Subject: Teaching robot for our robotics courses

Hello,

We supply schools and colleges with course kits. We need a wheeled teaching robot with a gripper at the front and a head that turns and nods. We expect to sell 300 a year at a middle price.

Pupils program it to explore a classroom, follow a line on the floor, notice obstacles up to 2 m ahead and fetch things. The test object is a drink can of 200 g, 66 mm across, which it grips and slides along the floor. It should show text, play sounds and have a face with lights. Pupils should see the works from outside.

It has to fit a storage box 450 mm long, 300 mm wide and 400 mm high in any position of head and gripper, and weigh at most 5.5 kg. It should reach 0.8 m/s and climb our 1:12 door ramps.

It runs on 12 V, for one hour at an average of 10 W, and charges overnight from the 19 V adapters we already stock (barrel plug 5.5 x 2.5 mm). A teacher should be able to change the battery with a screwdriver. Programs go in over USB-C. Courses use different controllers, so the controller must be exchangeable without soldering. Leave room inside for a pupil's own circuit of 100 x 80 x 30 mm, up to 0.5 kg.

Pupils lean on things. The robot must survive 100 N on the middle of the body's top, and 32 N pressed down on the tip of the gripper.

Our own small sheet-working and electronics shop will build it. There is no money for moulds, and assembly is by hand.

Regards,
Purchasing, school robotics

---

## What the classroom asks

At 4.7 kg (my estimate) the robot weighs 46 N. A 1:12 ramp pulls it back with 46/12 = 3.8 N. The other cases are 100 N on the top, 32 N on a fingertip, and the can, which drags with about 1 N at a friction of 0.5.

The ramp's foot shapes the chassis more than its slope does, because the floor there is not flat under the robot.

## Choosing the layout

| Choice | Taken | Rejected, and why |
|---|---|---|
| Axle | under the middle, a ball castor at each end | 100 mm further back with one castor: turning on the spot with the fingers parallel, their tips would sweep a radius of 344 mm, not 245 |
| Rear castor | sprung | rigid: at a ramp's foot the wheels would hang 4.9 mm in the air |
| Body | clear cover and shelves between two thick side plates | folded metal box: hides the works; moulded shell: needs a mould |
| Gripper | one servo on each finger's axis | one servo with a linkage: saves a servo, but halves the tip force and adds pieces that nothing else uses |

## Keeping the wheels on the floor

The front ball sits 112 mm ahead of the axle and the rear one 123 mm behind it. With the wheels at the ramp's foot, the rear ball must rise 123/12 = 10.2 mm into the body. Its plunger has 11 mm up and 3 mm down.

The spring pushes with 12.4 N at 0.48 N/mm. I estimate the centre of gravity 8 mm behind the axle. Moments about the front ball leave the wheels (46 x 120 − 12.4 x 235)/112 = 23 N on the level. At the foot, the spring gives 17.3 N and the wheels keep 13 N. Climbing then needs a friction of 3.8/13 = 0.29, which rubber tyres should give on a clean floor.

Each gear motor is screwed to a steel bracket whose foot lies under the base. The front castor hangs from the same face, so the sheet's thickness doesn't shift the axle against it. The wheel's load acts 28 mm outside the base's edge. The bracket, 44 wide and 1.9 thick, yields at 355 x 44 x 1.9²/6/28 = about 340 N a wheel.

## What each axis needs

| Axis | Needed | Drive gives, steady / peak |
|---|---|---|
| Wheel, 100 mm | 3.8 N x 0.05 m / 2 = 0.10 N m | 0.15 / 0.27 N m |
| Pan | about 0.06 N m to reach 300 deg/s in 0.1 s | 0.18 / 0.54 N m |
| Tilt | 0.17 kg head, 47 mm from the axis: 0.08 N m | 0.18 / 0.54 N m |
| Finger | 1 N at 105 mm: 0.1 N m | 0.18 / 0.54 N m |

At 170 rpm the wheels give π x 0.1 x 170/60 = 0.89 m/s.

## One joint, used three times

Both fingers and the head turn in the same C bracket. The servo's horn is screwed to one leg. A steel pad glued under the servo's case carries an acetal bush in the other leg, so the servo's own bearing doesn't take the bending alone. On the fingers the horn stands still and the case turns with the finger.

A finger is two plates 18 mm apart. With the fingers parallel, the gap is 58 mm at the palms and 55 mm at the tips, with a hollow between them where the can sits.

A 32 N push on a tip loads the servo's output bush and the acetal bush, 41 mm apart, with 32 x 105/41 = 82 N each. It pulls the bracket's top screw with 32 x 134.5/31 = 139 N if the two side screws do nothing. Under a 7.5 mm flange nut that is 4 MPa on the cover. Tightening adds up to 15 MPa; together they make about a quarter of the sheet's strength.

## A body that can be seen into

The side plates are 10 mm thick because they do three jobs. They hold 4 mm deep grooves for cover, brace, door and shelves, they take M4 inserts 5 mm across in their lower edges, and they carry the load from the top. No thread is cut in acrylic: screws go into brass inserts, standoffs, nuts or the steel ballast plate.

The cover's top spans 145 mm. Ahead of the neck servo's window, a flat strip 60 mm wide and 5 mm thick takes the 100 N: 100 x 145/4 / (60 x 25/6) = 15 MPa, about a fifth of the sheet's strength.

Of the four shelves, the lowest carries the motor, audio and charger boards and the second the main board. The third is free for the pupil's circuit.

## Materials and processes at 300 a year

| Pieces | Material | Process, and what it asks of the shape |
|---|---|---|
| Base, side plates | acrylic 10 | routed; inside corners are round |
| Cover | acrylic 5 | laser cut flat, two hot bends, annealed |
| Shelves, brace, door, face plate | acrylic 4, 5 and 1.5 | laser; flat profiles |
| Head spacer | acrylic 12 | laser; screw holes drilled |
| Diffuser | opal acrylic 4 | routed from the back |
| Finger plates, head back | acetal 3 and 2 | laser |
| Motor brackets | S355 steel 1.9 | laser, one bend, zinc plated |
| Ballast plate | S355 steel 8 | laser; holes drilled and tapped; zinc plated |
| C brackets, neck, battery strap, hatch | aluminium 5052 1.52 | laser; bends of one radius |
| Wheel hubs, castor plunger | aluminium 6061 | turned |
| Castor guide, pivot bushes | acetal | turned |
| Hinge pads | free-cutting steel | turned, seat milled |
| Castor spring | spring steel | coiled |
| Seven circuit boards | FR4 | etched and soldered |

Motors, servos, wheels, castors, battery, display, speaker, sensors and fasteners are bought. No piece made to drawing needs a mould. Turning, coiling and plating aren't sheet work: the buyer must say whether the shop does them or orders them out.

## Power and leads

A lithium iron phosphate battery of 12.8 V and 1.3 Ah feeds everything through a 6.3 A fuse and a toggle switch. The motor bridges draw at most 2 x 1.14 A and the main board 3 A, 5.3 A in all. The charger gives 0.14 A, so a flat battery takes at least 1.3/0.14 = 9.3 h.

Drained in one hour, a lead battery of this size would give only about 60% of its nominal energy: 0.6 x 15.6 = 9.4 Wh, too little for the hour at 10 W. The lithium one, which must be rated for the 5.3 A, holds 12.8 x 1.3 = 16.6 Wh and gives nearly all of it at this rate. The hour is still to be run. The charger is set to 14.4 V, which is 3.6 V a cell.

I estimate the lithium battery 0.35 kg lighter than lead, and it sits 48 mm behind the axle. A steel plate of 0.45 kg (4.4 N) under the motors makes up for that: without it the wheels would keep only 13 − 4.4 = 9 N at the ramp's foot. The plate lies on the base, and the motor brackets' screws go into its threads. The grip is still to be tested.

The controller board plugs onto the main board and is held by two screws. Finger leads pass through grommets in their brackets and the cover. The head's leads run up in a free loop, so that pan and tilt don't pull on them. Notches in the shelves' rear edges let leads pass between levels.

## Assembly and service

1. Castors, line sensors, motor brackets with the ballast plate, motors and battery strap go on the base.
2. Display, speaker, buttons, neck servo and gripper go on the cover while it is open.
3. Cover and brace are cemented between the side plates; the body is lowered until its two dowels enter the base, and screwed from below.
4. Wheels go on, then the shelves slide in from behind with their boards, and the door closes.
5. Neck and head follow, and the battery last.

The door is locked by one thumb screw. The battery comes out downwards after two screws of its hatch, without opening the body.

## Check against the brief

| Target | Verdict |
|---|---|
| 450 x 300 x 400 mm | met: 403 long with the head sideways, 261 wide with the fingers open, 363 high with the head up |
| 5.5 kg | 4.7 kg estimated; to be weighed |
| 0.8 m/s | met at the motors' rated speed: 0.89 m/s |
| 1:12 ramp | torque met, with the pupil's 0.5 kg too: 51/12 x 0.05/2 = 0.11 of 0.15 N m; grip to be tested with the lithium battery and its ballast |
| One hour at 10 W | met by the sum: the lithium battery holds 12.8 x 1.3 = 16.6 Wh for the 10 Wh; the hour is still to be run |
| Overnight charge, 19 V adapter | at least 9.3 h; to be tested |
| Can of 200 g | 1.7 N steady at each tip, 5.1 N stalled; to be tested |
| Obstacles at 2 m | met: the sonar is rated for 2.5 m |
| Line, text, sound, face lights | met: floor sensors, display of 4 x 20 characters, speaker, lamps in eyes and mouth |
| 100 N on the top | cover met at 15 MPa; motor bushes open: their load must be compared with the maker's limit, and tested |
| 32 N on a fingertip | to be tested: bush and screw loads are worked out, but not the bending of brackets, cover and finger plates, which must come before the test |
| Battery, USB-C, exchangeable controller | met: two hatch screws; a socket in the rear brace; a plug-on board with two screws |
| Pupil's circuit | met: 145 x 92 mm clear of the notches, 36 mm high; 0.5 kg stresses the shelf by 4.9 x 145/4 / (92 x 16/6) = 0.7 MPa |
| Works visible | met: cover, shelves, brace and door are clear |
| Middle price | not costed; pieces and hours must be priced before release |

Weak spots, which I accept except for the first:

- The wheels overhang the gearboxes' sintered bushes by 23 mm. An outboard bearing would add pieces and width, but is needed if the bushes can't carry the 100 N case; until that is known, this point stays open.
- The pan servo's output bush alone carries the overhanging head.
- Under 100 N on the top, the robot leans back until the rear castor meets its stop.
- A hard stop while reversing makes the robot nod, by an estimated 7 mm of the plunger's travel.
- The toggle switch is the only stop, and no axis has a brake.

design.py (build123d, millimetres) builds the pieces and their assembly, and ends with product, the parts list, where each made piece names the folder of its shop programs. Its other words: bodies: what moves as one, the first standing still; joins: how the copies of a body hold; joints: a tree, each at 0 in the pose drawn; lifted: off the floor for this move; flexible: thin and springy; stops: copies that meet at the end of a range; rolls: how it runs on the floor; springs: their two ends; cables: drawn only; order: each copy with the way it comes from, and how far; show: about six seconds of the product at work; along: threaded on before the wire is fixed; yearly: how many are made in a year; spec: the ratings, loads, sizes and flows of such a product; drives: what moves each axis; tools: tool points with their payload. Part 1 of 3:

FILE: design.py
"""Proton teaching robot: two driven wheels, a pan and tilt head and a two-finger gripper on an acrylic body.

The robot faces -y, its left side is +x, and the origin lies on the floor under the middle of the axle.
"""

import math

from build123d import *


PAN_POSE, TILT_POSE = 4.5, 3
LEFT_POSE, RIGHT_POSE = 6, 8

# Fasteners. No thread is cut in acrylic. Screws that clamp it are locked, and tightened to 0.2 N m (M2.5: 0.05, M4: 0.5),
# which leaves under 15 MPa beneath a flange or washer.
M3_HOLE, M4_HOLE, M2_5_HOLE = 3.4, 4.5, 2.9  # ISO 273, medium
PANEL_HOLE = 3.6  # M3 hole in the body's acrylic
BOARD_HOLE = 3.2
M3_CORE, M6_CORE = 2.5, 5  # tap drills
DRILL_POINT = 0.3  # height of a 118 degree point, in diameters
PAN_HEADS = {2.2: (4.2, 1.8), 2.5: (5, 2.1), 3: (5.6, 2.4), 4: (8, 3.1)}  # ISO 7045 and ISO 7049: across, high
NUTS = {2.5: (5, 2), 3: (5.5, 2.4), 4: (7, 3.2)}  # ISO 4032: across flats, high
LOCK_NUT_H, HEX_HEAD_H = {2.5: 2.75, 3: 4, 4: 5}, 2  # ISO 10511; ISO 4017 M3
CAP_HEADS = {2.5: (4.5, 2), 3: (5.5, 2.5)}  # ISO 4762: across, key
WASHERS = {3: (9, 0.8), 4: (12, 1)}  # ISO 10644, captive, large: across, thick
LOW_HEAD, LOW_FLANGE, LOW_KEY = (5.2, 1.65), (6.9, 0.7), (2, 1)  # ISO 7380-2 M3, head and flange: across, high; key: across, deep
NUT_FLANGE_D, NUT_FLANGE_T = 7.5, 0.6  # M3 flange lock nut
CLINCH_D, CLINCH_H, CLINCH_HOLE, CLINCH_SHANK = 6.3, 1.5, 4.2, 0.9  # M3 self-clinching nut
INSERT_D, GLUE_PLAY = {3: 4, 4: 5}, 0.1  # knurled brass inserts; the body's two-part cement fills their knurl, since heat or force would craze the acrylic
SPACER_D, SPACER_BORE = 6, 3.2
STANDOFF_AF, STANDOFF_L = 5.5, 10

# Base
BASE_D, BASE_W, BASE_T, BASE_Z = 300, 250, 10, 14.5
RECESS_X, RECESS_L, RECESS_R, BASE_CORNER_R = 83, 116, 15, 10  # wheel recesses
RELIEF_R = 4  # corners of the reliefs for the motor brackets' bends
DECK_Z = BASE_Z + BASE_T

# Side plates; heights count from the top of the base
BODY_W, BODY_L, BODY_H, SIDE_T = 165, 215, 232, 10
KNEE_H, SLOPE, KNEE_R, BROW_R = 80, 33.6, 40, 26
GROOVE_DEPTH, GROOVE_PLAY = 4, 0.6  # the play takes sheet that is 8 % over its thickness
LEAD_IN = 0.8  # chamfer along the grooves, and flare at the mouths of the shelves' grooves
INSET, PANEL_T = 3, 5  # cover and rear panels lie this far inside the plates' edges
SIDE_SCREW_Y, SIDE_INSERT_L = 85, 12
DOWEL_Y, DOWEL_D, DOWEL_L = 68, 4, 16  # ISO 2338, one in each plate's lower edge
SIDE_FLOAT = 1  # the right plate's holes in the base are slots, which take the cemented body's width this much either way
INNER_X = BODY_W / 2 - SIDE_T
PANEL_W = 2 * (INNER_X + GROOVE_DEPTH)
SLIDING_W = PANEL_W - 1
REAR_Y = BODY_L / 2 - INSET  # outer face of the rear panels
DOOR_Y, SHELF_END = REAR_Y - PANEL_T / 2, REAR_Y - PANEL_T - GROOVE_PLAY

# Shelves
SHELF_T, SHELF_H, SHELF_PITCH = 4, 62.5, 40
SHELF_FRONTS = (-86, -64, -12, 1)
SHELF_Z = [DECK_Z + SHELF_H + k * SHELF_PITCH for k in range(4)]
WAY_X, WAY_W, WAY_DEPTH = 58, 18, 18  # cable ways in the rear edges
BAY_W, BAY_Y = 128, -42  # the second shelf steps back behind the speaker

# Cover; on the slope, places count from the side plates' knee
DISPLAY_AT, BUTTON_AT, SPEAKER_AT = 120.5, 76.5, 44.5
BUTTON_X, BUSH_HOLE = 25, 12.2
GRILLE_X, GRILLE_END, GRILLE_RADII, GRILLE_SLOT, GRILLE_HOLE = 19, 8.5, (5.2, 12), 4.3, 5
LEAD_HOLE = 9  # a servo's plug, 7.9 x 2.7, passes
FRONT_LEAD_HOLE, LEAD_SLOT = 10, (16, 8)  # a ranger's plug passes; a bus plug passes
FRONT_RANGER_Z, FRONT_LEAD_Z = 80, 60
NECK_HOLE_X, NECK_HOLE = -33, 15

# Rear panels
BRACE_H = 58  # the screws under the drive shelf slide out over it
SWITCH_X, USB_X, SOCKET_X, FUSE_X, CONTROLS_H = -58, -30, 32, 60, 32
BRACE_NOTCH = (38, 5)  # over the castor guide's flange
DOOR_H = BODY_H - INSET - BRACE_H
DOOR_HOLE_X, DOOR_HOLE_H, DOOR_HOLE = 38, 95, 26  # vents for the boards' heat, wide enough to trap no finger
# A thumb screw in the door's middle reaches under the top shelf and locks the door; backed off 5 mm, it is the grip that lifts it
KNOB_D, KNOB_T, KNOB_H, KNOB_COLLAR, KNOB_SCREW_L, KNOB_GROOVES = 16, 3.5, 9.5, 8, 10, 46
KNOB_AT = (0, SHELF_Z[3] - 2.5 - DECK_Z - BRACE_H)

# Wheels and their drives
WHEEL_D, WHEEL_W, WHEEL_X = 100, 26, 94.5  # WHEEL_X: the inner face
RIM_D, DISH_D, DISH_DEPTH, BOSS_D, WHEEL_BORE = 77, 67, 10, 15, 8
CROWN, TYRE_EDGE, SEAM_W, SEAM_H = 1.5, 2, 0.4, 0.15
AXLE_Z = WHEEL_D / 2
AXLE_H = AXLE_Z - DECK_Z
MOTOR_X = 83  # the gearbox's face
GEARBOX_D, GEARBOX_L, CAN_D, CAN_L, CAP_L = 30, 23, 28, 36, 17.6
MOTOR_BOSS_D, MOTOR_BOSS_L, MOTOR_PCD, MOTOR_THREAD = 10, 1.5, 22, 5
SHAFT_D, SHAFT_L, SHAFT_FLAT, FLAT_L, SHAFT_PLAY = 5, 10, 4.5, 8, 0.02
MOTOR_SOCKET_H = 5
# The steel motor bracket's foot lies under the base, so that the base's thickness doesn't move the axle against the castors. It yields at 340 N a wheel, 29 times the standing load.
MOUNT_T, MOUNT_R, MOUNT_W, MOUNT_FOOT, MOUNT_CORNER_R, MOTOR_PILOT = 1.9, 3, 44, 42, 3, MOTOR_BOSS_D + 0.3
MOUNT_H, MOUNT_HOLES = AXLE_Z - BASE_Z, [(x, y) for x in (-15, -35) for y in (-14, 14)]
BALLAST_L, BALLAST_W, BALLAST_T = 156, 46, 8  # steel plate on the base, under the motors; its ends lie in the side plates' motor notches
NOTCH_W = MOUNT_W + 4  # the side plates' motor notch clears the bracket all round, so that a thick plate may stand out past it
COLLAR_D, COLLAR_L, SET_SCREW_AT = 14, 9, 4  # wheel hub
HUB_BORE_L, HUB_PILOT_D, HUB_PILOT_L, HUB_CHAMFER = 7.3, 4.8, 8.5, 0.5  # the bore's step stops on the shaft's chamfer, and keeps the collar off the bracket
STEM_D = WHEEL_BORE + 0.08  # press fit; a knurl raises 9 mm of it to about 8.3, but it is drawn plain

# Ball castors, 15 mm. The robot stands on its wheels and the front one, which has a flange. The rear one is sprung with 12.4 N: that keeps the front one down
# when the robot starts at its peak torque, and leaves the wheels 23 N of its weight on the level and 13 N at the foot of a 1:12 ramp.
FRONT_CASTOR_Y, REAR_CASTOR_Y = -112, 123
CASTOR_BALL, CASTOR_CUP, CASTOR_UP, CASTOR_OUT = 15, 24, 12, 9.5
CASTOR_FLANGE, CASTOR_RIM, CASTOR_T, CASTOR_LIP, CASTOR_PCD = 46, 31, 2, 4.4, 36
CASTOR_SPACER = BASE_Z - CASTOR_OUT
CUP_HOLE, CUP_DEPTH = CASTOR_CUP + 1, CASTOR_UP - CASTOR_SPACER + 0.5
RISE, DROP = 11, 3  # the rear castor's travel
PLUNGER_D, PLUNGER_L, PLUNGER_SOCKET = 28, 24, CASTOR_UP + 0.3
SHOULDER_D, SHOULDER_L, SHOULDER_THREAD, SHOULDER_THREAD_L, SHOULDER_HEAD = 8, 30, 6, 11, (13, 5.5)  # ISO 7379
GUIDE_D, GUIDE_FLANGE_D, GUIDE_WALL, GUIDE_PCD, GUIDE_PLAY, GUIDE_SCREW_L = 32, 50, 4, 43, 0.3, 20  # GUIDE_WALL: flange and roof
SPRING_D, SPRING_WIRE, SPRING_COILS, SPRING_FREE, SPRING_L = 13.5, 0.9, 7, 49, SHOULDER_L - GUIDE_WALL - DROP  # 0.48 N/mm
GUIDE_SPIGOT, GUIDE_H = DECK_Z - CASTOR_OUT - RISE, CASTOR_OUT + PLUNGER_L + SPRING_L + GUIDE_WALL - DECK_Z  # below and above the base's top

# Battery, lithium iron phosphate 12.8 V 1.3 Ah. It stands on a hatch under the base and comes out downwards, on leads that let it clear the base before they are pulled off.
BATTERY_L, BATTERY_W, BATTERY_H, BATTERY_Y = 97, 43, 52, 48
POLE_X, POLE_Y, POLE_H, POLE_TAB = 38, -15, 6, (4.8, 0.8)
FLAG_SLEEVE, FLAG_H, FLAG_D, FLAG_L, FLAG_GRIP = (8, 4), 12, 5.5, 13, 0.05  # insulated flag receptacle, whose rolled edges spring onto the tab
BATTERY_PLAY = 1.5
WELL, WELL_R = (BATTERY_L + BATTERY_PLAY, BATTERY_W + BATTERY_PLAY), 3.5  # the opening in the base
HATCH_L, HATCH_W, HATCH_HOLE_X = 124, 49, 57.5
STRAP_W, STRAP_END, STRAP_HOLE_X, STRAP_CORNER_R = 16, 71.5, 67, 3
FOAM_T, FOAM_FITTED = 6, 4

# Standard hobby servo; its origin is on the output's axis, at the underside of the ears
SERVO_L, SERVO_W, SERVO_UP, SERVO_DOWN, SERVO_END = 40.4, 20, 10, 26.7, 10.1
EARS_L, EAR_T, EAR_HOLE, EAR_PITCH, EAR_ROWS = 54.5, 2.5, 4.4, 49.5, 10
SERVO_BOSS_D, SERVO_BOSS_H, SPLINE_D, SPLINE_H, SPLINE_TEETH = 13, 1.6, 5.9, 3.8, 25
SERVO_MID = SERVO_END - SERVO_L / 2
SERVO_PLAY = 0.5  # in a window
SERVO_STEP, SERVO_COVER_W, SERVO_COVER_END = 3, 18, -26  # the raised gear cover
SERVO_LEAD_Z, SERVO_RELIEF = 4 - SERVO_DOWN, (2, 4.2, 3)  # the lead's strain relief: proud, wide, high
EAR_HOLES = [(SERVO_MID + i * EAR_PITCH / 2, j * EAR_ROWS / 2) for i in (-1, 1) for j in (-1, 1)]
SPLINE_TOP = SERVO_UP + SERVO_BOSS_H + SPLINE_H
HORN_D, HORN_T, HORN_HUB, HORN_FLOOR, HORN_PCD, HORN_SCREW = 24.5, 3, 9.5, 1.2, 16.6, 2.2
HORN_TOP = SPLINE_TOP + HORN_FLOOR

# C bracket, the same for both fingers and the head
SHEET_T, SHEET_R = 1.52, 1.52
C_INSIDE, C_W, C_REACH, C_BORE, HORN_HOLE, WEB_PCD = 47.2, 25, 30, 8, 2.4, 18
C_SERVO_Z = C_INSIDE / 2 - HORN_TOP  # the servo's origin from the bracket's middle
PAD_D, PAD_T, PAD_RIM, PAD_PLAY = 23, 3.5, 1.5, 0.2  # hinge pad; its rim takes three sides of the servo's case
BUSH_D, BUSH_L, BUSH_FLANGE_D, BUSH_FLANGE_T, BUSH_BORE = C_BORE - 0.3, 2.3, 11, 0.7, 3.2
EDGE_BREAK = 0.3

# Gripper; a finger plate has x towards its tip and y away from the other finger
FINGER_X, GRIPPER_Z = 41.5, 56.5
FINGER_Y = -BODY_L / 2 + INSET - C_REACH
FINGER_T, FINGER_W, FINGER_HEEL, FINGER_GAP = 3, 25, 18.5, 18
FINGER_TIP, FINGER_TIP_R, FINGER_POST = (104.5, -10.3), 3.7, (42, -2)
FINGER_KNUCKLE, FINGER_PALM, FINGER_HOLLOW, FINGER_BLEND = 77, 66, (87, -6.5), 28
SLOT_FIRST, SLOT_PITCH, SLOT_L, SLOT_W, SLOT_ANGLE = (54, 2), 13, 23, 3, -28
POST_AF = 5
LEAD_NOTCH_W, LEAD_NOTCH_END = 4.8, 13.8  # the servo's strain relief and folded lead pass
GROMMET_D, GROMMET_T, GROMMET_BORE = 10.4, 1.2, 5  # round each finger's lead

# Neck
PAN_Y, TILT_AHEAD, NECK_GAP = 77.5, 25, 2.3
PAN_Z = DECK_Z + BODY_H - INSET  # the pan servo's ears lie on the cover
TILT_UP = SHEET_T + NECK_GAP + SERVO_W / 2
NECK_X0, NECK_TAB_W, NECK_TAB_H, NECK_BORE, NECK_CORNER_R = -22, 8.4, TILT_UP + 10, 7, 2
NECK_X1 = C_SERVO_Z + EAR_T  # the tabs' face, on which the ears seat
NECK_MID, NECK_L = -TILT_AHEAD - SERVO_MID, SERVO_L + SERVO_PLAY + 2 * NECK_TAB_W
NECK_CUT_X = NECK_X1 - 2 * SHEET_R  # the gap between the tabs runs through the bend

# Head; x across the face, y up from the top of the nose notch, z forward from the back
HEAD_UP = 23.5
HEAD_W, HEAD_TOP, HEAD_BOTTOM = 165, 37, -25.5
TEMPLE_R, LOBE_R, LOBE_X = 27, 31, 40.5
CHEEK_R = HEAD_TOP - HEAD_BOTTOM - TEMPLE_R
CHIN_Y, CHIN_W, JAW_ANGLE = -35.8, 24, 41
EYE_AT, EYE_R = (43.5, 5), 25
LID_X, LID_R, LID_CREST, LID_END, LID_ANGLE = 39, 5.7, (47, 16.2), (56, 11.5), 30  # the tongue in each eye
NOSE_Y, NOSE_HOLE = -11.5, 16.5
HEAD_SCREW_AT = (77, 9)
FACE_T, DIFFUSER_T, BOARD_T, FRAME_T, BACK_T = 1.5, 4, 1.6, 12, 2
FRAME_WALL, FRAME_LUG_R = 5, 6.5
HEAD_LEAD_AT, CLIP_X = (24, 8), 5
HEAD_ISP_AT, ISP_WINDOW = (18, 24), (10, 15)  # the programming plug, and the way to it
CLIP_D, CLIP_W, CLIP_T, CLIP_GAP, CLIP_BEND, CLIP_HOLE, CLIP_REACH, CLIP_END = 4, 10, 1.2, 0.2, 1, 4.4, 10, 15  # nylon P-clip on the head's lead
CLIP_SCREW_AT = (CLIP_X, HEAD_LEAD_AT[1] + CLIP_REACH)
EYE_LEDS = [(48.5, 23), (29, 15), (31.5, -3), (50, -11.5), (57, -2)]
LIGHT_SENSOR_AT, PUPIL_D, PUPIL_BORE = (42.5, -7), 6, 5.2  # a black sleeve through the diffuser keeps the lamps' light off each sensor
MOUTH_Y, MOUTH_R, MOUTH_STEP, MOUTH_LEDS = -2, 24.5, 13, 8
POCKET_DEPTH, LED_POCKET, MOUTH_POCKET, PIN_POCKET = 2.5, 8, 4.5, 3.4
HEAD_BOARD_Z = BACK_T + FRAME_T
DIFFUSER_Z = HEAD_BOARD_Z + BOARD_T
FACE_Z = DIFFUSER_Z + DIFFUSER_T
SONAR_D, SONAR_L, SONAR_BOARD, SONAR_PIN_X = 16, 12, (28, 20), 11.5
SONAR_Z = FACE_Z + FACE_T - SONAR_L  # front of the sonar's board
PITCH, PIN, PIN_HOLE = 2.54, 0.64, 1  # 0.1 inch pin headers
SONAR_PINS = [(SONAR_PIN_X, NOSE_Y + (2 - k) * PITCH) for k in range(5)]

# Infrared rangers, Sharp GP2D120
RANGER_L, RANGER_W, RANGER_H, RANGER_BASE_H, RANGER_LENS_W = 29.5, 13, 13.5, 6.3, 8.4
RANGER_PITCH, RANGER_EAR_W, RANGER_EAR_T = 37, 7.5, 1.5
RANGER_PLUG, RANGER_PLUG_Z = (10, 7.5, 5), 7
SIDE_RANGER_Y, SIDE_RANGER_H, SIDE_LEAD_AT, SIDE_LEAD_HOLE = -70, 33.5, (-77, 16), 7

# Display, 20 x 4 characters with I2C backpack
LCD_W, LCD_H, LCD_HOLES, LCD_HOLE, LCD_SPACER = 98, 60, (93, 55), 3, 2
BEZEL_W, BEZEL_H, BEZEL_T, VIEW_W, VIEW_H, BEZEL_PLAY = 96.8, 39.5, 7.6, 77, 25.2, 1
BEZEL_WALL, BEZEL_TAB = 0.5, 3
LCD_PIN_X, LCD_PIN_Y, LCD_PINS, LCD_BACK = -39, 27.5, 16, 10.5

# Oval speaker, 70 x 40
SPEAKER_W, SPEAKER_H, SPEAKER_HOLES, SPEAKER_FLANGE = 71, 41, (63, 33), 2
BASKET_DEPTH, MAGNET_D, MAGNET_L, SPEAKER_TAGS = 10, 26, 10, [(-22, -3), (-22, 3)]

# Parts on M12 bushes: push buttons, toggle switch, USB and charge sockets, fuse holder
BUSH_THREAD, PANEL_NUT_AF, PANEL_NUT_H = 12, 14, 3
BUTTON_HEAD_D, BUTTON_HEAD_H, BUTTON_D, BUTTON_RAISE, BUTTON_TRAVEL = 15, 2.5, 10, 2.5, 1.5
BUTTON_DEPTH, BUTTON_TAG_X, TAG_L = 18, 2.5, 5
TOGGLE_CASE, TOGGLE_BUSH, TOGGLE_PIVOT, TOGGLE_LEVER, TOGGLE_TILT = (29, 17.5, 20), 12, 7.8, 18.7, 13
TOGGLE_TAGS, TOGGLE_TAG_L = (-9.5, 0), 8
SOCKET_DEPTH, SOCKET_TAG_Y, FUSE_DEPTH = 14, 4, 26
USB_MOUTH, USB_TONGUE, USB_DEPTH = (8.34, 2.56), (6.7, 0.7), 6.2  # USB Type-C

# Circuit boards: size, place on their shelf and the middle of each plug
BOARD_R, BOARD_EDGE = 3, 4
MAIN_SIZE, MAIN_Y = (124, 110), 23
MAIN_PLUGS = {"right ranger": (-46, -50), "left ranger": (-34, -50), "red button": (-23, -50), "front ranger": (-12, -50), "bus": (2, -50),
              "head": (16.5, -50), "black button": (28.5, -50), "line": (42, -50), "power": (-46, 49),
              "right finger": (-56, -17), "left finger": (-48, -17), "pan": (48, -17), "tilt": (56, -17)}
CONTROLLER_SIZE, CONTROLLER_Y, USB_PLUG = (56, 42), -16, (-22, 4)  # on the main board
STACK_Y, STACK_PINS, STACK_SOCKET_H = -17, 10, 8.5  # the 2 x 10 connector, on the controller board
STACK_H = 11
CONTROLLER_HOLES = [(i * (CONTROLLER_SIZE[0] / 2 - BOARD_EDGE), CONTROLLER_SIZE[1] / 2 - BOARD_EDGE) for i in (-1, 1)]
STACK_HOLES = [((k - (STACK_PINS - 1) / 2) * PITCH, j * PITCH / 2) for k in range(STACK_PINS) for j in (-1, 1)]
DRIVER_SIZE, DRIVER_Y = (90, 64), -24
DRIVER_PLUGS = {"right motor": (-24, -27), "left motor": (24, -27), "power": (-26, 25), "bus": (-40, 2), "display": (40, 2), "audio": (28, 27)}
AUDIO_SIZE, AUDIO_Y = (64, 50), 70
AUDIO_PLUGS = {"bus": (13, -20), "speaker": (-16, -20)}
CHARGER_SIZE, CHARGER_Y = (80, 28), 26.5
CHARGER_PLUGS = {"socket": (25, 7), "battery": (25, -7)}
LINE_SIZE, LINE_Y, LINE_PITCH, LINE_HOLE_X = (70, 26), -73, 18, 31
LINE_SPACER, LINE_INSERT_L = 2, 5  # the sensors are 5 mm over the floor, in the lee of the front castor's screw heads
LINE_PLUG_Y, LINE_LEAD_Y = -6, -44  # the board hangs face down, so its -y is the robot's rear

UP = (Align.CENTER, Align.CENTER, Align.MIN)
DOWN = (Align.CENTER, Align.CENTER, Align.MAX)


def polar(r, degrees, centre=(0, 0)):
    return centre[0] + r * math.cos(math.radians(degrees)), centre[1] + r * math.sin(math.radians(degrees))


def both_sides(points):
    return [(side * x, y) for side in (-1, 1) for x, y in points]


def grid(size):
    return [(i * size[0] / 2, j * size[1] / 2) for i in (-1, 1) for j in (-1, 1)]


def board_holes(size):
    return grid((size[0] - 2 * BOARD_EDGE, size[1] - 2 * BOARD_EDGE))


def rounded_polygon(corners):
    """A sketch through corners (x, y) or (x, y, radius)."""
    with BuildSketch(mode=Mode.PRIVATE) as shape:
        with BuildLine():
            Polyline(*[c[:2] for c in corners], close=True)
        make_face()
        for x, y, radius in (c for c in corners if len(c) == 3):
            fillet(shape.vertices().sort_by_distance((x, y, 0))[0], radius)
    return shape.sketch


# ---------------------------------------------------------------- body

CASTOR_HOLES = [polar(CASTOR_PCD / 2, 90 + 120 * k, (0, FRONT_CASTOR_Y)) for k in range(3)]
GUIDE_HOLES = both_sides([(GUIDE_PCD / 2, REAR_CASTOR_Y)])
LINE_HOLES = both_sides([(LINE_HOLE_X, LINE_Y)])
BRACKET_HOLES = both_sides([(MOTOR_X + x, y) for x, y in MOUNT_HOLES])
STRAP_HOLES, HATCH_HOLES = (both_sides([(x, BATTERY_Y)]) for x in (STRAP_HOLE_X, HATCH_HOLE_X))
BASE_HOLES = CASTOR_HOLES + GUIDE_HOLES + BRACKET_HOLES + STRAP_HOLES + HATCH_HOLES
SIDE_HOLES = grid((BODY_W - SIDE_T, 2 * SIDE_SCREW_Y))  # right, then left
DOWEL_HOLES, DOWEL_HOLE = both_sides([((BODY_W - SIDE_T) / 2, DOWEL_Y)]), DOWEL_D + GLUE_PLAY
EDGE_HOLES = [(y, INSERT_D[4] + GLUE_PLAY, SIDE_INSERT_L) for y in (-SIDE_SCREW_Y, SIDE_SCREW_Y)] + [(DOWEL_Y, DOWEL_HOLE, DOWEL_L / 2)]  # place, across, deep
SIDE_RANGER_HOLES = [(SIDE_RANGER_Y + i * RANGER_PITCH / 2, SIDE_RANGER_H) for i in (-1, 1)]


def base_outline():
    with BuildSketch() as outline:
        Circle(BASE_D / 2)
        Rectangle(BASE_W, BASE_D + 2, mode=Mode.INTERSECT)
        fillet([v for v in outline.vertices() if abs(abs(v.X) - BASE_W / 2) < 0.01], 2 * BASE_CORNER_R)
        with Locations(*both_sides([(RECESS_X + BASE_D / 4, 0)])):
            RectangleRounded(BASE_D / 2, RECESS_L, RECESS_R, mode=Mode.SUBTRACT)
        fillet([v for v in outline.vertices() if abs(abs(v.X) - BASE_W / 2) < 0.01 and abs(abs(v.Y) - RECESS_L / 2) < 0.01], BASE_CORNER_R)
        with Locations(*both_sides([(MOTOR_X - MOUNT_R - 0.5 + 2 * RELIEF_R, 0)])):
            RectangleRounded(4 * RELIEF_R, MOUNT_W + 2 * RELIEF_R, RELIEF_R, mode=Mode.SUBTRACT)
        fillet([v for v in outline.vertices() if abs(abs(v.X) - RECESS_X) < 0.01 and abs(v.Y) < MOUNT_W / 2 + 2 * RELIEF_R], RELIEF_R)
    return outline.sketch


def side_slots():
    with BuildSketch() as slots:
        with Locations(*SIDE_HOLES[:2]):
            SlotCenterToCenter(2 * SIDE_FLOAT, M4_HOLE)
        with Locations(DOWEL_HOLES[0]):
            SlotCenterToCenter(2 * SIDE_FLOAT, DOWEL_HOLE)
    return slots.sketch


def make_base():
    outline, slots = base_outline(), side_slots()
    with BuildPart() as base:
        extrude(outline, amount=BASE_T)
        with BuildSketch():
            add(slots)
            with Locations(*SIDE_HOLES[2:]):
                Circle(M4_HOLE / 2)
            with Locations(DOWEL_HOLES[1]):
                Circle(DOWEL_HOLE / 2)
            with Locations(*BASE_HOLES):
                Circle(PANEL_HOLE / 2)
            with Locations((0, LINE_LEAD_Y)):
                SlotOverall(*LEAD_SLOT)
            with Locations((0, BATTERY_Y)):
                RectangleRounded(*WELL, WELL_R)
            with Locations((0, REAR_CASTOR_Y)):
                Circle((GUIDE_D + GUIDE_PLAY) / 2)
        extrude(amount=BASE_T, mode=Mode.SUBTRACT)
        with Locations((0, FRONT_CASTOR_Y)):
            Cylinder(CUP_HOLE / 2, CUP_DEPTH, align=UP, mode=Mode.SUBTRACT)
        with Locations(*LINE_HOLES):
            Cylinder((INSERT_D[3] + GLUE_PLAY) / 2, LINE_INSERT_L, align=UP, mode=Mode.SUBTRACT)
    return base.part


def front_line(inset, foot, end):
    """The body's front and top, that far inside the side plates' edge, from the height foot to the place end."""
    knee_y, run = -BODY_L / 2, (BODY_H - KNEE_H) * math.tan(math.radians(SLOPE))
    return [(knee_y + inset, foot),
            (knee_y + inset, KNEE_H - inset * math.tan(math.radians(SLOPE / 2)), KNEE_R - inset),
            (knee_y + run + inset * math.tan(math.radians(45 - SLOPE / 2)), BODY_H - inset, BROW_R - inset),
            (end, BODY_H - inset)]


def front_band(outer, inner, foot, end):
    return rounded_polygon(front_line(inner, foot, end) + front_line(outer, foot, end)[::-1])


def side_outline():
    plate = rounded_polygon([(BODY_L / 2, 0)] + front_line(0, 0, BODY_L / 2)[::-1])
    with BuildSketch() as outline:
        add(plate)
        SlotCenterToCenter(2 * AXLE_H, NOTCH_W, rotation=90, mode=Mode.SUBTRACT)
    return outline.sketch


def side_grooves():
    """By name; each runs out over the plate's edge. A shelf lies on its groove's lower flank."""
    out, half, lip = 4, (SHELF_T + GROOVE_PLAY) / 2, REAR_Y + GROOVE_PLAY / 2
    grooves = {"the rear panels": Pos(DOOR_Y, BODY_H / 2) * Rectangle(PANEL_T + GROOVE_PLAY, BODY_H + 2 * out),
               "the cover": front_band(INSET - GROOVE_PLAY / 2, INSET + PANEL_T + GROOVE_PLAY / 2, -out, REAR_Y)}
    flank = [(lip, half), (BODY_L / 2, half + LEAD_IN), (BODY_L / 2 + out, half + LEAD_IN)]
    for level, (front, z) in enumerate(zip(SHELF_FRONTS, SHELF_Z), 1):
        with BuildSketch() as groove:
            with BuildLine():
                Polyline((front, half), *flank, *[(x, -y) for x, y in flank[::-1]], (front, -half))
                CenterArc((front, 0), half, 90, 180)
            make_face()
        grooves[f"shelf {level}"] = Pos(0, z - DECK_Z + half) * groove.sketch
    return grooves


def make_left_side():
    """x runs to the rear, y up; the grooved inner face is z = 0."""
    outline, grooves = side_outline(), side_grooves()
    with BuildPart() as side:
        extrude(outline, amount=SIDE_T)
        for groove in grooves.values():
            extrude(groove, amount=GROOVE_DEPTH, dir=(0, 0, 1), mode=Mode.SUBTRACT)
            with BuildPart(mode=Mode.SUBTRACT) as lead_in:
                with BuildSketch():
                    add(groove)
                    offset(amount=LEAD_IN, kind=Kind.INTERSECTION)
                extrude(amount=LEAD_IN, both=True)
                chamfer(lead_in.edges().group_by(Axis.Z)[-1], LEAD_IN)
        with BuildSketch():
            with Locations(*SIDE_RANGER_HOLES):
                Circle(PANEL_HOLE / 2)
            with Locations(SIDE_LEAD_AT):
                Circle(SIDE_LEAD_HOLE / 2)
        extrude(amount=SIDE_T, mode=Mode.SUBTRACT)
        for y, d, depth in EDGE_HOLES:
            with Locations(Location((y, 0, SIDE_T / 2), (-90, 0, 0))):
                Cylinder(d / 2, depth, align=UP, mode=Mode.SUBTRACT)
    return side.part


def make_right_side():
    left = make_left_side()
    with BuildPart() as side:
        add(left)
        mirror(about=Plane.XY, mode=Mode.REPLACE)
    return side.part


# The cover's three outer faces, in its own coordinates (z = 0 on the base)
FRONT_FACE = Plane((0, INSET - BODY_L / 2, -DECK_Z), x_dir=(1, 0, 0), z_dir=(0, -1, 0))
SLOPE_FACE = Plane((0, -BODY_L / 2, KNEE_H), x_dir=(1, 0, 0), z_dir=(0, *polar(1, 180 - SLOPE))).offset(-INSET)
TOP_FACE = Plane.XY.offset(BODY_H - INSET)
GRIPPER_HOLES = both_sides([polar(WEB_PCD / 2, 90 * k, (FINGER_X, GRIPPER_Z)) for k in range(3)])  # the top one takes a load on the finger's tip
FRONT_RANGER_HOLES = both_sides([(RANGER_PITCH / 2, FRONT_RANGER_Z)])


def front_openings():
    with BuildSketch() as openings:
        with Locations(*GRIPPER_HOLES, *FRONT_RANGER_HOLES):
            Circle(PANEL_HOLE / 2)
        with Locations(*both_sides([(FINGER_X, GRIPPER_Z)])):
            Circle(LEAD_HOLE / 2)
        with Locations((0, FRONT_LEAD_Z)):
            Circle(FRONT_LEAD_HOLE / 2)
    return openings.sketch


def slope_openings():
    with BuildSketch() as openings:
        for r in GRILLE_RADII:  # two nested sound slots on each side
            with BuildLine(mode=Mode.PRIVATE) as middle:
                Line((GRILLE_END, SPEAKER_AT - r), (GRILLE_X, SPEAKER_AT - r))
                CenterArc((GRILLE_X, SPEAKER_AT), r, -90, 180)
                Line((GRILLE_X, SPEAKER_AT + r), (GRILLE_END, SPEAKER_AT + r))
            add(Face(middle.wire().offset_2d(GRILLE_SLOT / 2)))
        mirror(about=Plane.YZ)
        with Locations((0, SPEAKER_AT)):
            Circle(GRILLE_HOLE / 2)
            with Locations(*grid(SPEAKER_HOLES)):
                Circle(PANEL_HOLE / 2)
        with Locations(*both_sides([(BUTTON_X, BUTTON_AT)])):
            Circle(BUSH_HOLE / 2)
        with Locations((0, DISPLAY_AT)):
            RectangleRounded(BEZEL_W + BEZEL_PLAY, BEZEL_H + BEZEL_PLAY, 1)
            with Locations(*grid(LCD_HOLES)):
                Circle(PANEL_HOLE / 2)
    return openings.sketch


def top_openings():
    with BuildSketch() as openings:
        with Locations((-SERVO_MID, PAN_Y + SERVO_W)):  # open to the rear edge, where the servo slides in with its lead
            RectangleRounded(SERVO_L + SERVO_PLAY, 3 * SERVO_W + SERVO_PLAY, 1)
        with Locations(*[(-x, PAN_Y + y) for x, y in EAR_HOLES]):
            Circle(PANEL_HOLE / 2)
        with Locations((NECK_HOLE_X, PAN_Y)):
            Circle(NECK_HOLE / 2)
    return openings.sketch


def make_cover():
    section = front_band(INSET, INSET + PANEL_T, 0, SHELF_END)
    faces = [(FRONT_FACE, front_openings()), (SLOPE_FACE, slope_openings()), (TOP_FACE, top_openings())]
    with BuildPart() as cover:
        with BuildSketch(Plane.YZ):
            add(section)
        extrude(amount=PANEL_W / 2, both=True)
        for face, openings in faces:
            with BuildSketch(face):
                add(openings)
            extrude(amount=-PANEL_T, mode=Mode.SUBTRACT)
    return cover.part


def shelf(level, holes=(), bay=False):
    front = SHELF_FRONTS[level]
    with BuildPart() as plate:
        with BuildSketch():
            with Locations((0, (front + SHELF_END) / 2)):
                RectangleRounded(SLIDING_W, SHELF_END - front, 2)
            with Locations(*both_sides([(WAY_X, SHELF_END)])):
                SlotOverall(2 * WAY_DEPTH + 2, WAY_W, rotation=90, mode=Mode.SUBTRACT)
            if bay:
                with Locations((0, front)):
                    RectangleRounded(BAY_W, 2 * (BAY_Y - front), 8, mode=Mode.SUBTRACT)
            if holes:
                with Locations(*holes):
                    Circle(M3_HOLE / 2, mode=Mode.SUBTRACT)
        extrude(amount=SHELF_T)
    return plate.part


DRIVER_POSTS = [(x, DRIVER_Y + y) for x, y in board_holes(DRIVER_SIZE)]
AUDIO_POSTS = [(x, AUDIO_Y + y) for x, y in board_holes(AUDIO_SIZE)]
CHARGER_POSTS = [(x, CHARGER_Y + y) for x, y in board_holes(CHARGER_SIZE)]
MAIN_POSTS = [(x, MAIN_Y + y) for x, y in board_holes(MAIN_SIZE)]


def make_drive_shelf():
    return shelf(0, DRIVER_POSTS + AUDIO_POSTS + CHARGER_POSTS)


def make_main_shelf():
    return shelf(1, MAIN_POSTS, bay=True)


def make_spare_shelf():
    return shelf(2)


def make_top_shelf():
    return shelf(3)


def make_rear_brace():
    with BuildPart() as brace:
        with BuildSketch():
            with Locations((0, BRACE_H / 2)):
                Rectangle(PANEL_W, BRACE_H)
            with Locations(*[(x, CONTROLS_H) for x in (SWITCH_X, USB_X, SOCKET_X, FUSE_X)]):
                Circle(BUSH_HOLE / 2, mode=Mode.SUBTRACT)
            RectangleRounded(BRACE_NOTCH[0], 2 * BRACE_NOTCH[1], 2, mode=Mode.SUBTRACT)
        extrude(amount=PANEL_T)
    return brace.part


def make_rear_door():
    with BuildPart() as door:
        with BuildSketch():
            with Locations((0, DOOR_H / 2)):
                RectangleRounded(SLIDING_W, DOOR_H, 2)
            with Locations(*both_sides([(DOOR_HOLE_X, DOOR_HOLE_H)])):
                Circle(DOOR_HOLE / 2, mode=Mode.SUBTRACT)
            with Locations(KNOB_AT):
                Circle((INSERT_D[4] + GLUE_PLAY) / 2, mode=Mode.SUBTRACT)
        extrude(amount=PANEL_T)
    return door.part


def make_door_screw():
    with BuildPart() as screw:
        with Locations((0, 0, KNOB_H)):
            Cylinder(KNOB_D / 2, KNOB_T, align=DOWN)
            chamfer(screw.edges().filter_by(GeomType.CIRCLE), 0.4)
            with PolarLocations(KNOB_D / 2, KNOB_GROOVES):  # straight knurl
                Box(0.6, 0.6, KNOB_T, rotation=(0, 0, 45), align=DOWN, mode=Mode.SUBTRACT)
        Cylinder(KNOB_COLLAR / 2, KNOB_H, align=UP)
        Cylinder(4 / 2, KNOB_SCREW_L, align=DOWN)
        chamfer(screw.edges().sort_by(Axis.Z)[0], 0.4)
    return screw.part


# ---------------------------------------------------------------- drive

MOTOR_HOLES = [polar(MOTOR_PCD / 2, 90 + 120 * k) for k in range(3)]


def make_motor_bracket():
    """The gearbox seats on x = 0; the base lies on the foot at z = 0."""
    t, r = MOUNT_T, MOUNT_R
    section = rounded_polygon([(-MOUNT_FOOT, -t), (t, -t, r + t), (t, MOUNT_H), (0, MOUNT_H), (0, 0, r), (-MOUNT_FOOT, 0)])
    with BuildPart() as bracket:
        with BuildSketch(Plane.XZ):
            add(section)
        extrude(amount=MOUNT_W / 2, both=True)
        fillet(bracket.edges().filter_by(Axis.Z).group_by(Axis.X)[0], MOUNT_CORNER_R)
        face = Plane((0, 0, MOUNT_H), x_dir=(0, 1, 0), z_dir=(1, 0, 0))
        with BuildSketch(face):
            Circle(MOUNT_W / 2)
        extrude(amount=t)
        with BuildSketch(face):
            Circle(MOTOR_PILOT / 2)
            with Locations(*MOTOR_HOLES):
                Circle(M3_HOLE / 2)
        extrude(amount=t, mode=Mode.SUBTRACT)
        with Locations(*MOUNT_HOLES):
            Cylinder(M3_HOLE / 2, t, align=DOWN, mode=Mode.SUBTRACT)
    return bracket.part


def make_ballast_plate():
    """Lies on the base at z = 0; the bracket screws go into its threads."""
    with BuildPart() as plate:
        with BuildSketch():
            RectangleRounded(BALLAST_L, BALLAST_W, MOUNT_CORNER_R)
            with Locations(*BRACKET_HOLES):
                Circle(3 / 2, mode=Mode.SUBTRACT)
        extrude(amount=BALLAST_T)
    return plate.part


def make_gear_motor():
    with BuildPart() as motor:
        Cylinder(GEARBOX_D / 2, GEARBOX_L, align=DOWN)
        Cylinder(CAN_D / 2, GEARBOX_L + CAN_L, align=DOWN)
        Cylinder(MOTOR_BOSS_D / 2, MOTOR_BOSS_L, align=UP)
        chamfer(motor.edges().sort_by(Axis.Z)[-1], EDGE_BREAK)
        with Locations((0, 0, MOTOR_BOSS_L)):  # the sintered output bush
            Cylinder(SHAFT_D / 2 + 0.02, MOTOR_BOSS_L + SHAFT_L, align=DOWN, mode=Mode.SUBTRACT)
        with Locations(*MOTOR_HOLES):
            Cylinder(3 / 2, MOTOR_THREAD, align=DOWN, mode=Mode.SUBTRACT)
    return motor.part


def make_encoder_cap():
    with BuildPart() as cap:
        with Locations((0, 0, -GEARBOX_L - CAN_L)):
            Cylinder(GEARBOX_D / 2, CAP_L, align=DOWN)
        fillet(cap.edges().sort_by(Axis.Z)[0], 1.5)
        with Locations((0, GEARBOX_D / 2, -GEARBOX_L - CAN_L - CAP_L / 2)):  # six-way socket
            Box(14, 2 * MOTOR_SOCKET_H, 5)
    return cap.part


def make_motor_shaft():
    with BuildPart() as shaft:
        Cylinder((SHAFT_D - SHAFT_PLAY) / 2, 2 * SHAFT_L)
        chamfer(shaft.edges().sort_by(Axis.Z)[-1], EDGE_BREAK)
        with Locations((0, SHAFT_FLAT, SHAFT_L)):
            Box(SHAFT_D, SHAFT_D, FLAT_L, align=DOWN, mode=Mode.SUBTRACT)
    return shaft.part


def make_wheel_hub():
    """The wheel seats on the collar at z = 0; the bore takes the motor's 5 mm shaft."""
    c, collar, stem, mouth = HUB_CHAMFER, COLLAR_D / 2, STEM_D / 2, -COLLAR_L
    with BuildPart() as hub:
        with BuildSketch(Plane.XZ):
            Polygon((SHAFT_D / 2 + EDGE_BREAK, mouth), (collar - c, mouth), (collar, mouth + c), (collar, -c), (collar - c, 0), (stem, 0),
                    (stem, WHEEL_W - c), (stem - c, WHEEL_W), (0, WHEEL_W), (0, mouth + HUB_PILOT_L + DRILL_POINT * HUB_PILOT_D),
                    (HUB_PILOT_D / 2, mouth + HUB_PILOT_L), (HUB_PILOT_D / 2, mouth + HUB_BORE_L), (SHAFT_D / 2, mouth + HUB_BORE_L),
                    (SHAFT_D / 2, mouth + EDGE_BREAK), align=None)
        revolve(axis=Axis.Z)
        with Locations(Location((0, 0, mouth + SET_SCREW_AT), (-90, 0, 0))):
            Cylinder(3 / 2, COLLAR_D, align=UP, mode=Mode.SUBTRACT)
    return hub.part


def make_wheel():
    half = [(WHEEL_BORE / 2 + 0.5, 0), (BOSS_D / 2, 0, 0.8), (BOSS_D / 2 + 0.5, DISH_DEPTH, 5), (DISH_D / 2 - 1, DISH_DEPTH, 2.5), (DISH_D / 2, 0, 0.8), (RIM_D / 2, 0)]
    section = rounded_polygon([(WHEEL_BORE / 2, 0.5)] + half + [(x, WHEEL_W - z, *r) for x, z, *r in half[::-1]] + [(WHEEL_BORE / 2, WHEEL_W - 0.5)])
    with BuildPart() as wheel:
        with BuildSketch(Plane.XZ):
            add(section)
        revolve(axis=Axis.Z)
    return wheel.part


def make_tyre():
    r = WHEEL_D / 2
    seam = [(r - SEAM_H, (WHEEL_W + SEAM_W) / 2), (r, (WHEEL_W + SEAM_W) / 2), (r, (WHEEL_W - SEAM_W) / 2), (r - SEAM_H, (WHEEL_W - SEAM_W) / 2)]
    with BuildPart() as tyre:
        with BuildSketch(Plane.XZ) as section:
            with BuildLine():  # the crown's two arcs meet in the mould seam
                Polyline((r - CROWN, 0), (RIM_D / 2, 0), (RIM_D / 2, WHEEL_W), (r - CROWN, WHEEL_W))
                SagittaArc((r - CROWN, WHEEL_W), seam[0], CROWN / 6)
                Polyline(*seam)
                SagittaArc(seam[-1], (r - CROWN, 0), CROWN / 6)
            make_face()
            fillet(section.vertices().group_by(Axis.X)[1], TYRE_EDGE)
        revolve(axis=Axis.Z)
    return tyre.part


def castor_cup(rim, screws=0):
    middle = CASTOR_BALL / 2 - CASTOR_OUT
    mouth = math.sqrt(CASTOR_BALL ** 2 / 4 - (middle + CASTOR_LIP) ** 2)
    with BuildPart() as housing:
        Cylinder(CASTOR_CUP / 2, CASTOR_UP, align=UP)
        fillet(housing.edges().group_by(Axis.Z)[-1], 3)
        Cylinder(rim / 2, CASTOR_T, align=DOWN)
        Cone(mouth + 0.9, CASTOR_CUP / 2 + 0.5, CASTOR_LIP, align=DOWN)  # keeps the ball in
        with Locations((0, 0, middle)):
            Sphere(CASTOR_BALL / 2 + 0.1, mode=Mode.SUBTRACT)
        if screws:
            with PolarLocations(CASTOR_PCD / 2, screws):
                Cylinder(M3_HOLE / 2, CASTOR_T, align=DOWN, mode=Mode.SUBTRACT)
    return housing.part


def make_castor_housing():
    return castor_cup(CASTOR_FLANGE, 3)


def make_rear_castor_housing():
    return castor_cup(CASTOR_RIM)


def make_castor_ball():
    with BuildPart() as ball:
        with Locations((0, 0, CASTOR_BALL / 2 - CASTOR_OUT)):
            Sphere(CASTOR_BALL / 2)
    return ball.part


def make_castor_plunger():
    """The castor's rim seats on z = 0; the socket takes its 24 mm cup."""
    c, outside, socket = HUB_CHAMFER, PLUNGER_D / 2, (CASTOR_CUP + GLUE_PLAY) / 2
    with BuildPart() as plunger:
        with BuildSketch(Plane.XZ):
            Polygon((socket + c, 0), (outside - c, 0), (outside, c), (outside, PLUNGER_L - c), (outside - c, PLUNGER_L), (SHOULDER_THREAD / 2, PLUNGER_L),
                    (SHOULDER_THREAD / 2, PLUNGER_SOCKET), (socket, PLUNGER_SOCKET), (socket, c), align=None)
        revolve(axis=Axis.Z)
    return plunger.part


def make_castor_guide():
    """The flange lies on the base at z = 0. The castor's rim stops on the spigot's end, and the shoulder screw's head on the roof."""
    c, outside, flange, foot = HUB_CHAMFER, GUIDE_D / 2, GUIDE_FLANGE_D / 2, -GUIDE_SPIGOT
    bore, eye, roof = (PLUNGER_D + GUIDE_PLAY) / 2, (SHOULDER_D + GUIDE_PLAY) / 2, GUIDE_H - GUIDE_WALL
    with BuildPart() as guide:
        with BuildSketch(Plane.XZ):
            Polygon((bore + EDGE_BREAK, foot), (outside - EDGE_BREAK, foot), (outside, foot + EDGE_BREAK), (outside, 0), (flange, 0), (flange, GUIDE_WALL - c),
                    (flange - c, GUIDE_WALL), (outside, GUIDE_WALL), (outside, GUIDE_H - c), (outside - c, GUIDE_H), (eye, GUIDE_H), (eye, roof), (bore, roof),
                    (bore, foot + EDGE_BREAK), align=None)
        revolve(axis=Axis.Z)
        with PolarLocations(GUIDE_PCD / 2, 2):
            Cylinder(M3_HOLE / 2, GUIDE_WALL, align=UP, mode=Mode.SUBTRACT)
    return guide.part


def make_castor_spring():
    with BuildPart() as spring:
        Cylinder(SPRING_D / 2, SPRING_L, align=UP)
        Cylinder(SPRING_D / 2 - SPRING_WIRE, SPRING_L, align=UP, mode=Mode.SUBTRACT)
    return spring.part


def make_shoulder_screw():
    head_d, head_h = SHOULDER_HEAD
    with BuildPart() as screw:
        with Locations((0, 0, SHOULDER_L)):
            Cylinder(head_d / 2, head_h, align=UP)
        chamfer(screw.edges().sort_by(Axis.Z)[-1], 0.5)
        with BuildSketch(Plane.XY.offset(SHOULDER_L + head_h)):
            RegularPolygon(SHOULDER_D / 4, 6, major_radius=False)
        extrude(amount=-0.6 * head_h, mode=Mode.SUBTRACT)
        Cylinder(SHOULDER_D / 2, SHOULDER_L, align=UP)
        Cylinder(SHOULDER_THREAD / 2, SHOULDER_THREAD_L, align=DOWN)
        chamfer(screw.edges().sort_by(Axis.Z)[0], 0.6)
    return screw.part


# ---------------------------------------------------------------- supply

STRAP_X, STRAP_H = WELL[0] / 2, BATTERY_H + FOAM_FITTED - BASE_T  # inside the strap


def make_battery():
    with BuildPart() as battery:
        Box(BATTERY_L, BATTERY_W, BATTERY_H, align=UP)
        fillet(battery.edges().filter_by(Axis.Z), 2)
        with Locations(*[(x, y, BATTERY_H) for x, y in both_sides([(POLE_X, POLE_Y)])]):  # 4.8 mm push-on tabs
            Box(*POLE_TAB, POLE_H, align=UP)
    return battery.part


def make_battery_terminal():
    """The battery's top is z = 0; the wire leaves towards -x."""
    with BuildPart() as terminal:
        with Locations((0, 0, FLAG_H)):
            Box(*FLAG_SLEEVE, FLAG_H - 1, align=DOWN)
        with Locations(Location((0, 0, FLAG_H - FLAG_D / 2 - 0.2), (0, -90, 0))):
            Cylinder(FLAG_D / 2, FLAG_L, align=UP)
        Box(POLE_TAB[0], POLE_TAB[1] - FLAG_GRIP, POLE_H, align=UP, mode=Mode.SUBTRACT)
    return terminal.part


def make_battery_strap():
    t, r = SHEET_T, SHEET_R
    lower = [(STRAP_END, 0), (STRAP_X, 0, r + t), (STRAP_X, STRAP_H, r)]
    upper = [(STRAP_X + t, STRAP_H + t, r + t), (STRAP_X + t, t, r), (STRAP_END, t)]
    half = lower[::-1] + upper[::-1]
    section = rounded_polygon(half + [(-x, *rest) for x, *rest in half[::-1]])
    with BuildPart() as strap:
        with BuildSketch(Plane.XZ):
            add(section)
        extrude(amount=STRAP_W / 2, both=True)
        ends = strap.edges().filter_by(Axis.Z).group_by(Axis.X)
        fillet(ends[0] + ends[-1], STRAP_CORNER_R)
        for x, d in ((STRAP_HOLE_X, M3_HOLE), (HATCH_HOLE_X, CLINCH_HOLE)):
            with Locations(*both_sides([(x, 0)])):
                Cylinder(d / 2, t, align=UP, mode=Mode.SUBTRACT)
    return strap.part


def make_battery_hatch():
    with BuildPart() as hatch:
        with BuildSketch():
            RectangleRounded(HATCH_L, HATCH_W, STRAP_CORNER_R)
            with Locations(*both_sides([(HATCH_HOLE_X, 0)])):
                Circle(M3_HOLE / 2, mode=Mode.SUBTRACT)
        extrude(amount=SHEET_T)
    return hatch.part


def make_battery_pad():
    with BuildPart() as pad:
        Box(2 * POLE_X, STRAP_W - 1, FOAM_T, align=DOWN)
    return pad.part


def make_panel_nut():
    with BuildPart() as nut:
        with BuildSketch():
            RegularPolygon(PANEL_NUT_AF / 2, 6, major_radius=False)
            Circle(BUSH_THREAD / 2, mode=Mode.SUBTRACT)
        extrude(amount=PANEL_NUT_H)
    return nut.part


def make_main_switch():
    """The case seats behind the panel at z = 0."""
    with BuildPart() as switch:
        Box(*TOGGLE_CASE, align=DOWN)
        Cylinder(BUSH_THREAD / 2, TOGGLE_BUSH, align=UP)
        chamfer(switch.edges().group_by(Axis.Z)[-1], 0.8)
        with Locations((0, 0, 3)):
            Cylinder(4.4, TOGGLE_BUSH, align=UP, mode=Mode.SUBTRACT)
        with Locations(*[(x, 0, -TOGGLE_CASE[2]) for x in TOGGLE_TAGS]):
            Box(0.8, 6.3, TOGGLE_TAG_L, align=DOWN)
    return switch.part


def make_switch_lever():
    with BuildPart() as lever:
        with Locations(Location((0, 0, TOGGLE_PIVOT), (0, -TOGGLE_TILT, 0))):
            Sphere(4.3)
            Cone(2, 3, TOGGLE_LEVER, align=UP)
            with Locations((0, 0, TOGGLE_LEVER)):
                Sphere(3.05)
    return lever.part


def make_charge_socket():
    with BuildPart() as socket:  # for a 5.5 x 2.5 barrel plug
        Cylinder(BUSH_THREAD / 2, SOCKET_DEPTH, align=DOWN)
        Cylinder(13.8 / 2, 2, align=UP)
        with Locations((0, 0, 2)):
            Cylinder(6.3 / 2, 10, align=DOWN, mode=Mode.SUBTRACT)
        with Locations((0, 0, 1)):
            Cylinder(2.45 / 2, 10, align=DOWN)
        with Locations((0, 0, -SOCKET_DEPTH), (0, -SOCKET_TAG_Y, -SOCKET_DEPTH)):
            Box(2.2, 0.4, TAG_L, align=DOWN)
    return socket.part


def make_usb_socket():
    with BuildPart() as socket:
        Cylinder(BUSH_THREAD / 2, SOCKET_DEPTH, align=DOWN)
        Cylinder(7.5, 2, align=UP)
        with BuildSketch(Plane.XY.offset(2)):
            SlotOverall(*USB_MOUTH)
            Rectangle(*USB_TONGUE, mode=Mode.SUBTRACT)
        extrude(amount=-USB_DEPTH, mode=Mode.SUBTRACT)
    return socket.part

def make_fuse_holder():
    with BuildPart() as holder:  # for a 5 x 20 fuse
        Cylinder(BUSH_THREAD / 2, SOCKET_DEPTH, align=DOWN)
        Cylinder(5, FUSE_DEPTH, align=DOWN)
        Cylinder(7.5, 2.5, align=UP)
        Cylinder(5.5, 10, align=UP)  # screw cap
        with Locations((0, 0, 10)):
            Box(11, 1.2, 1.5, align=DOWN, mode=Mode.SUBTRACT)
        with Locations((0, SOCKET_TAG_Y, -FUSE_DEPTH), (0, -SOCKET_TAG_Y, -FUSE_DEPTH)):
            Box(2.8, 0.5, TAG_L, align=DOWN)
    return holder.part


# ---------------------------------------------------------------- servo joints

def make_servo_case():
    with BuildPart() as case:
        with Locations((SERVO_MID, 0, -SERVO_DOWN)):
            Box(SERVO_L, SERVO_W, SERVO_UP - SERVO_STEP + SERVO_DOWN, align=UP)
        fillet(case.edges().filter_by(Axis.Z), 1)
        with BuildSketch(Plane.XY.offset(SERVO_UP)):
            with Locations((SERVO_COVER_END / 2, 0)):
                Rectangle(-SERVO_COVER_END, SERVO_COVER_W)
            Circle(SERVO_COVER_W / 2)
        extrude(amount=-SERVO_STEP)
        with BuildSketch(Plane.YZ.offset(SERVO_END)):
            with Locations((0, SERVO_LEAD_Z)):
                RectangleRounded(*SERVO_RELIEF[1:], 1)
        extrude(amount=SERVO_RELIEF[0])
        for z in (-3, -12.5, -22):  # seams between the case's sections
            with BuildSketch(Plane.XY.offset(z)):
                with Locations((SERVO_MID, 0)):
                    Rectangle(SERVO_L + 1, SERVO_W + 1)
                    RectangleRounded(SERVO_L - 0.5, SERVO_W - 0.5, 0.75, mode=Mode.SUBTRACT)
            extrude(amount=0.25, mode=Mode.SUBTRACT)
        with BuildSketch():
            with Locations((SERVO_MID, 0)):
                RectangleRounded(EARS_L, SERVO_W, 1.6)
            with Locations(*EAR_HOLES):
                Circle(EAR_HOLE / 2, mode=Mode.SUBTRACT)
        extrude(amount=EAR_T)
        with BuildSketch(Plane.XY.offset(SERVO_UP)):  # covers of the output gear and the one before it
            Circle(SERVO_BOSS_D / 2)
            with Locations((-8, 0)):
                Circle(5)
        extrude(amount=SERVO_BOSS_H)
        with Locations((0, 0, SERVO_UP + SERVO_BOSS_H)):
            Cylinder(SPLINE_D / 2 + 0.05, 4, align=DOWN, mode=Mode.SUBTRACT)
    return case.part


def spline_section(play=0):
    """The output's 25 teeth."""
    step = 180 / SPLINE_TEETH
    return rounded_polygon([polar(SPLINE_D / 2 - 0.3 * (k % 2) + play, k * step) for k in range(2 * SPLINE_TEETH)])


def make_servo_output():
    teeth = spline_section()
    with BuildPart() as output:
        with Locations((0, 0, SERVO_UP + SERVO_BOSS_H + 0.4)):
            Cylinder(SPLINE_D / 2, 4.4, align=DOWN)
        with BuildSketch(Plane.XY.offset(SPLINE_TOP)):
            add(teeth)
        extrude(amount=0.4 - SPLINE_H)
        with Locations((0, 0, SPLINE_TOP)):
            Cylinder(3 / 2, 6, align=DOWN, mode=Mode.SUBTRACT)
    return output.part


def make_servo_horn():
    teeth, hub = spline_section(0.02), SPLINE_H - 0.5
    with BuildPart() as horn:
        with Locations((0, 0, HORN_TOP)):
            Cylinder(HORN_D / 2, HORN_T, align=DOWN)
            Cylinder(HORN_HUB / 2, HORN_FLOOR + hub, align=DOWN)
            Cylinder(BOARD_HOLE / 2, HORN_FLOOR, align=DOWN, mode=Mode.SUBTRACT)
            with PolarLocations(HORN_PCD / 2, 4):
                Cylinder(0.8 * HORN_SCREW / 2, HORN_T, align=DOWN, mode=Mode.SUBTRACT)
        with BuildSketch(Plane.XY.offset(SPLINE_TOP)):
            add(teeth)
        extrude(amount=-hub, mode=Mode.SUBTRACT)
    return horn.part


LEG_PATTERN, WEB_PATTERN = (C_BORE, HORN_PCD, HORN_HOLE), (LEAD_HOLE, WEB_PCD, M3_HOLE)


def bracket_holes(bore, circle, small):
    """The brackets' hole pattern: a bore with four screw holes round it."""
    with BuildSketch() as holes:
        Circle(bore / 2)
        with PolarLocations(circle / 2, 4):
            Circle(small / 2)
    return holes.sketch


def make_c_bracket():
    """The joint's axis is z; the web's outer face is x = C_REACH."""
    t, r, inside = SHEET_T, SHEET_R, C_INSIDE / 2
    half = [(C_REACH, inside + t, r + t), (0, inside + t), (0, inside), (C_REACH - t, inside, r)]
    section = rounded_polygon(half + [(x, -z, *rest) for x, z, *rest in half[::-1]])
    leg_holes, web_holes = bracket_holes(*LEG_PATTERN), bracket_holes(*WEB_PATTERN)
    with BuildPart() as bracket:
        with BuildSketch(Plane.XZ):
            add(section)
        extrude(amount=C_W / 2, both=True)
        with Locations((0, 0, inside), (0, 0, -inside - t)):
            Cylinder(C_W / 2, t, align=UP)
        extrude(leg_holes, amount=C_INSIDE, both=True, mode=Mode.SUBTRACT)
        with BuildSketch(Plane.YZ.offset(C_REACH)):
            add(web_holes)
        extrude(amount=-t, mode=Mode.SUBTRACT)
    return bracket.part


def make_hinge_pad():
    """The servo stands on z = 0, with its output over the thread."""
    with BuildPart() as pad:
        with Locations((0, 0, PAD_RIM)):
            Cylinder(PAD_D / 2, PAD_T + PAD_RIM, align=DOWN)
        chamfer(pad.edges().filter_by(GeomType.CIRCLE).sort_by(Axis.Z)[0], HUB_CHAMFER)
        with Locations((SERVO_MID, 0)):
            Box(SERVO_L + PAD_PLAY, SERVO_W + PAD_PLAY, PAD_RIM, align=UP, mode=Mode.SUBTRACT)
        Cylinder(3 / 2, PAD_T, align=DOWN, mode=Mode.SUBTRACT)
    return pad.part


def make_pivot_bush():
    with BuildPart() as bush:
        Cylinder(BUSH_D / 2, BUSH_L, align=DOWN)
        chamfer(bush.edges().sort_by(Axis.Z)[-1], EDGE_BREAK)
        with Locations((0, 0, -BUSH_L)):
            Cylinder(BUSH_FLANGE_D / 2, BUSH_FLANGE_T, align=DOWN)
        Cylinder(BUSH_BORE / 2, BUSH_L + BUSH_FLANGE_T, align=DOWN, mode=Mode.SUBTRACT)
    return bush.part


def make_neck_bracket():
    """Lies on the pan horn at z = 0; two tabs take the tilt servo's ears."""
    t, r, x = SHEET_T, SHEET_R, NECK_X1
    section = rounded_polygon([(NECK_X0, 0), (x + t, 0, r + t), (x + t, NECK_TAB_H), (x, NECK_TAB_H), (x, t, r), (NECK_X0, t)])
    with BuildPart() as bracket:
        with BuildSketch(Plane.XZ.offset(-NECK_MID)):
            add(section)
        extrude(amount=NECK_L / 2, both=True)
        with Locations((NECK_CUT_X, NECK_MID, 0)):
            Box(NECK_TAB_H, SERVO_L + SERVO_PLAY, NECK_TAB_H, align=(Align.MIN, Align.CENTER, Align.MIN), mode=Mode.SUBTRACT)
        fillet(bracket.edges().filter_by(Axis.X).group_by(Axis.Z)[-1] + bracket.edges().filter_by(Axis.Z).group_by(Axis.X)[0], NECK_CORNER_R)
        with BuildSketch():
            Circle(NECK_BORE / 2)
            with PolarLocations(HORN_PCD / 2, 2, 90):
                Circle(HORN_HOLE / 2)
        extrude(amount=t, mode=Mode.SUBTRACT)
        with BuildSketch(Plane.YZ.offset(x)):
            with Locations(*[(-TILT_AHEAD - along, TILT_UP + across) for along, across in EAR_HOLES]):
                Circle(M3_HOLE / 2)
        extrude(amount=t, mode=Mode.SUBTRACT)
    return bracket.part
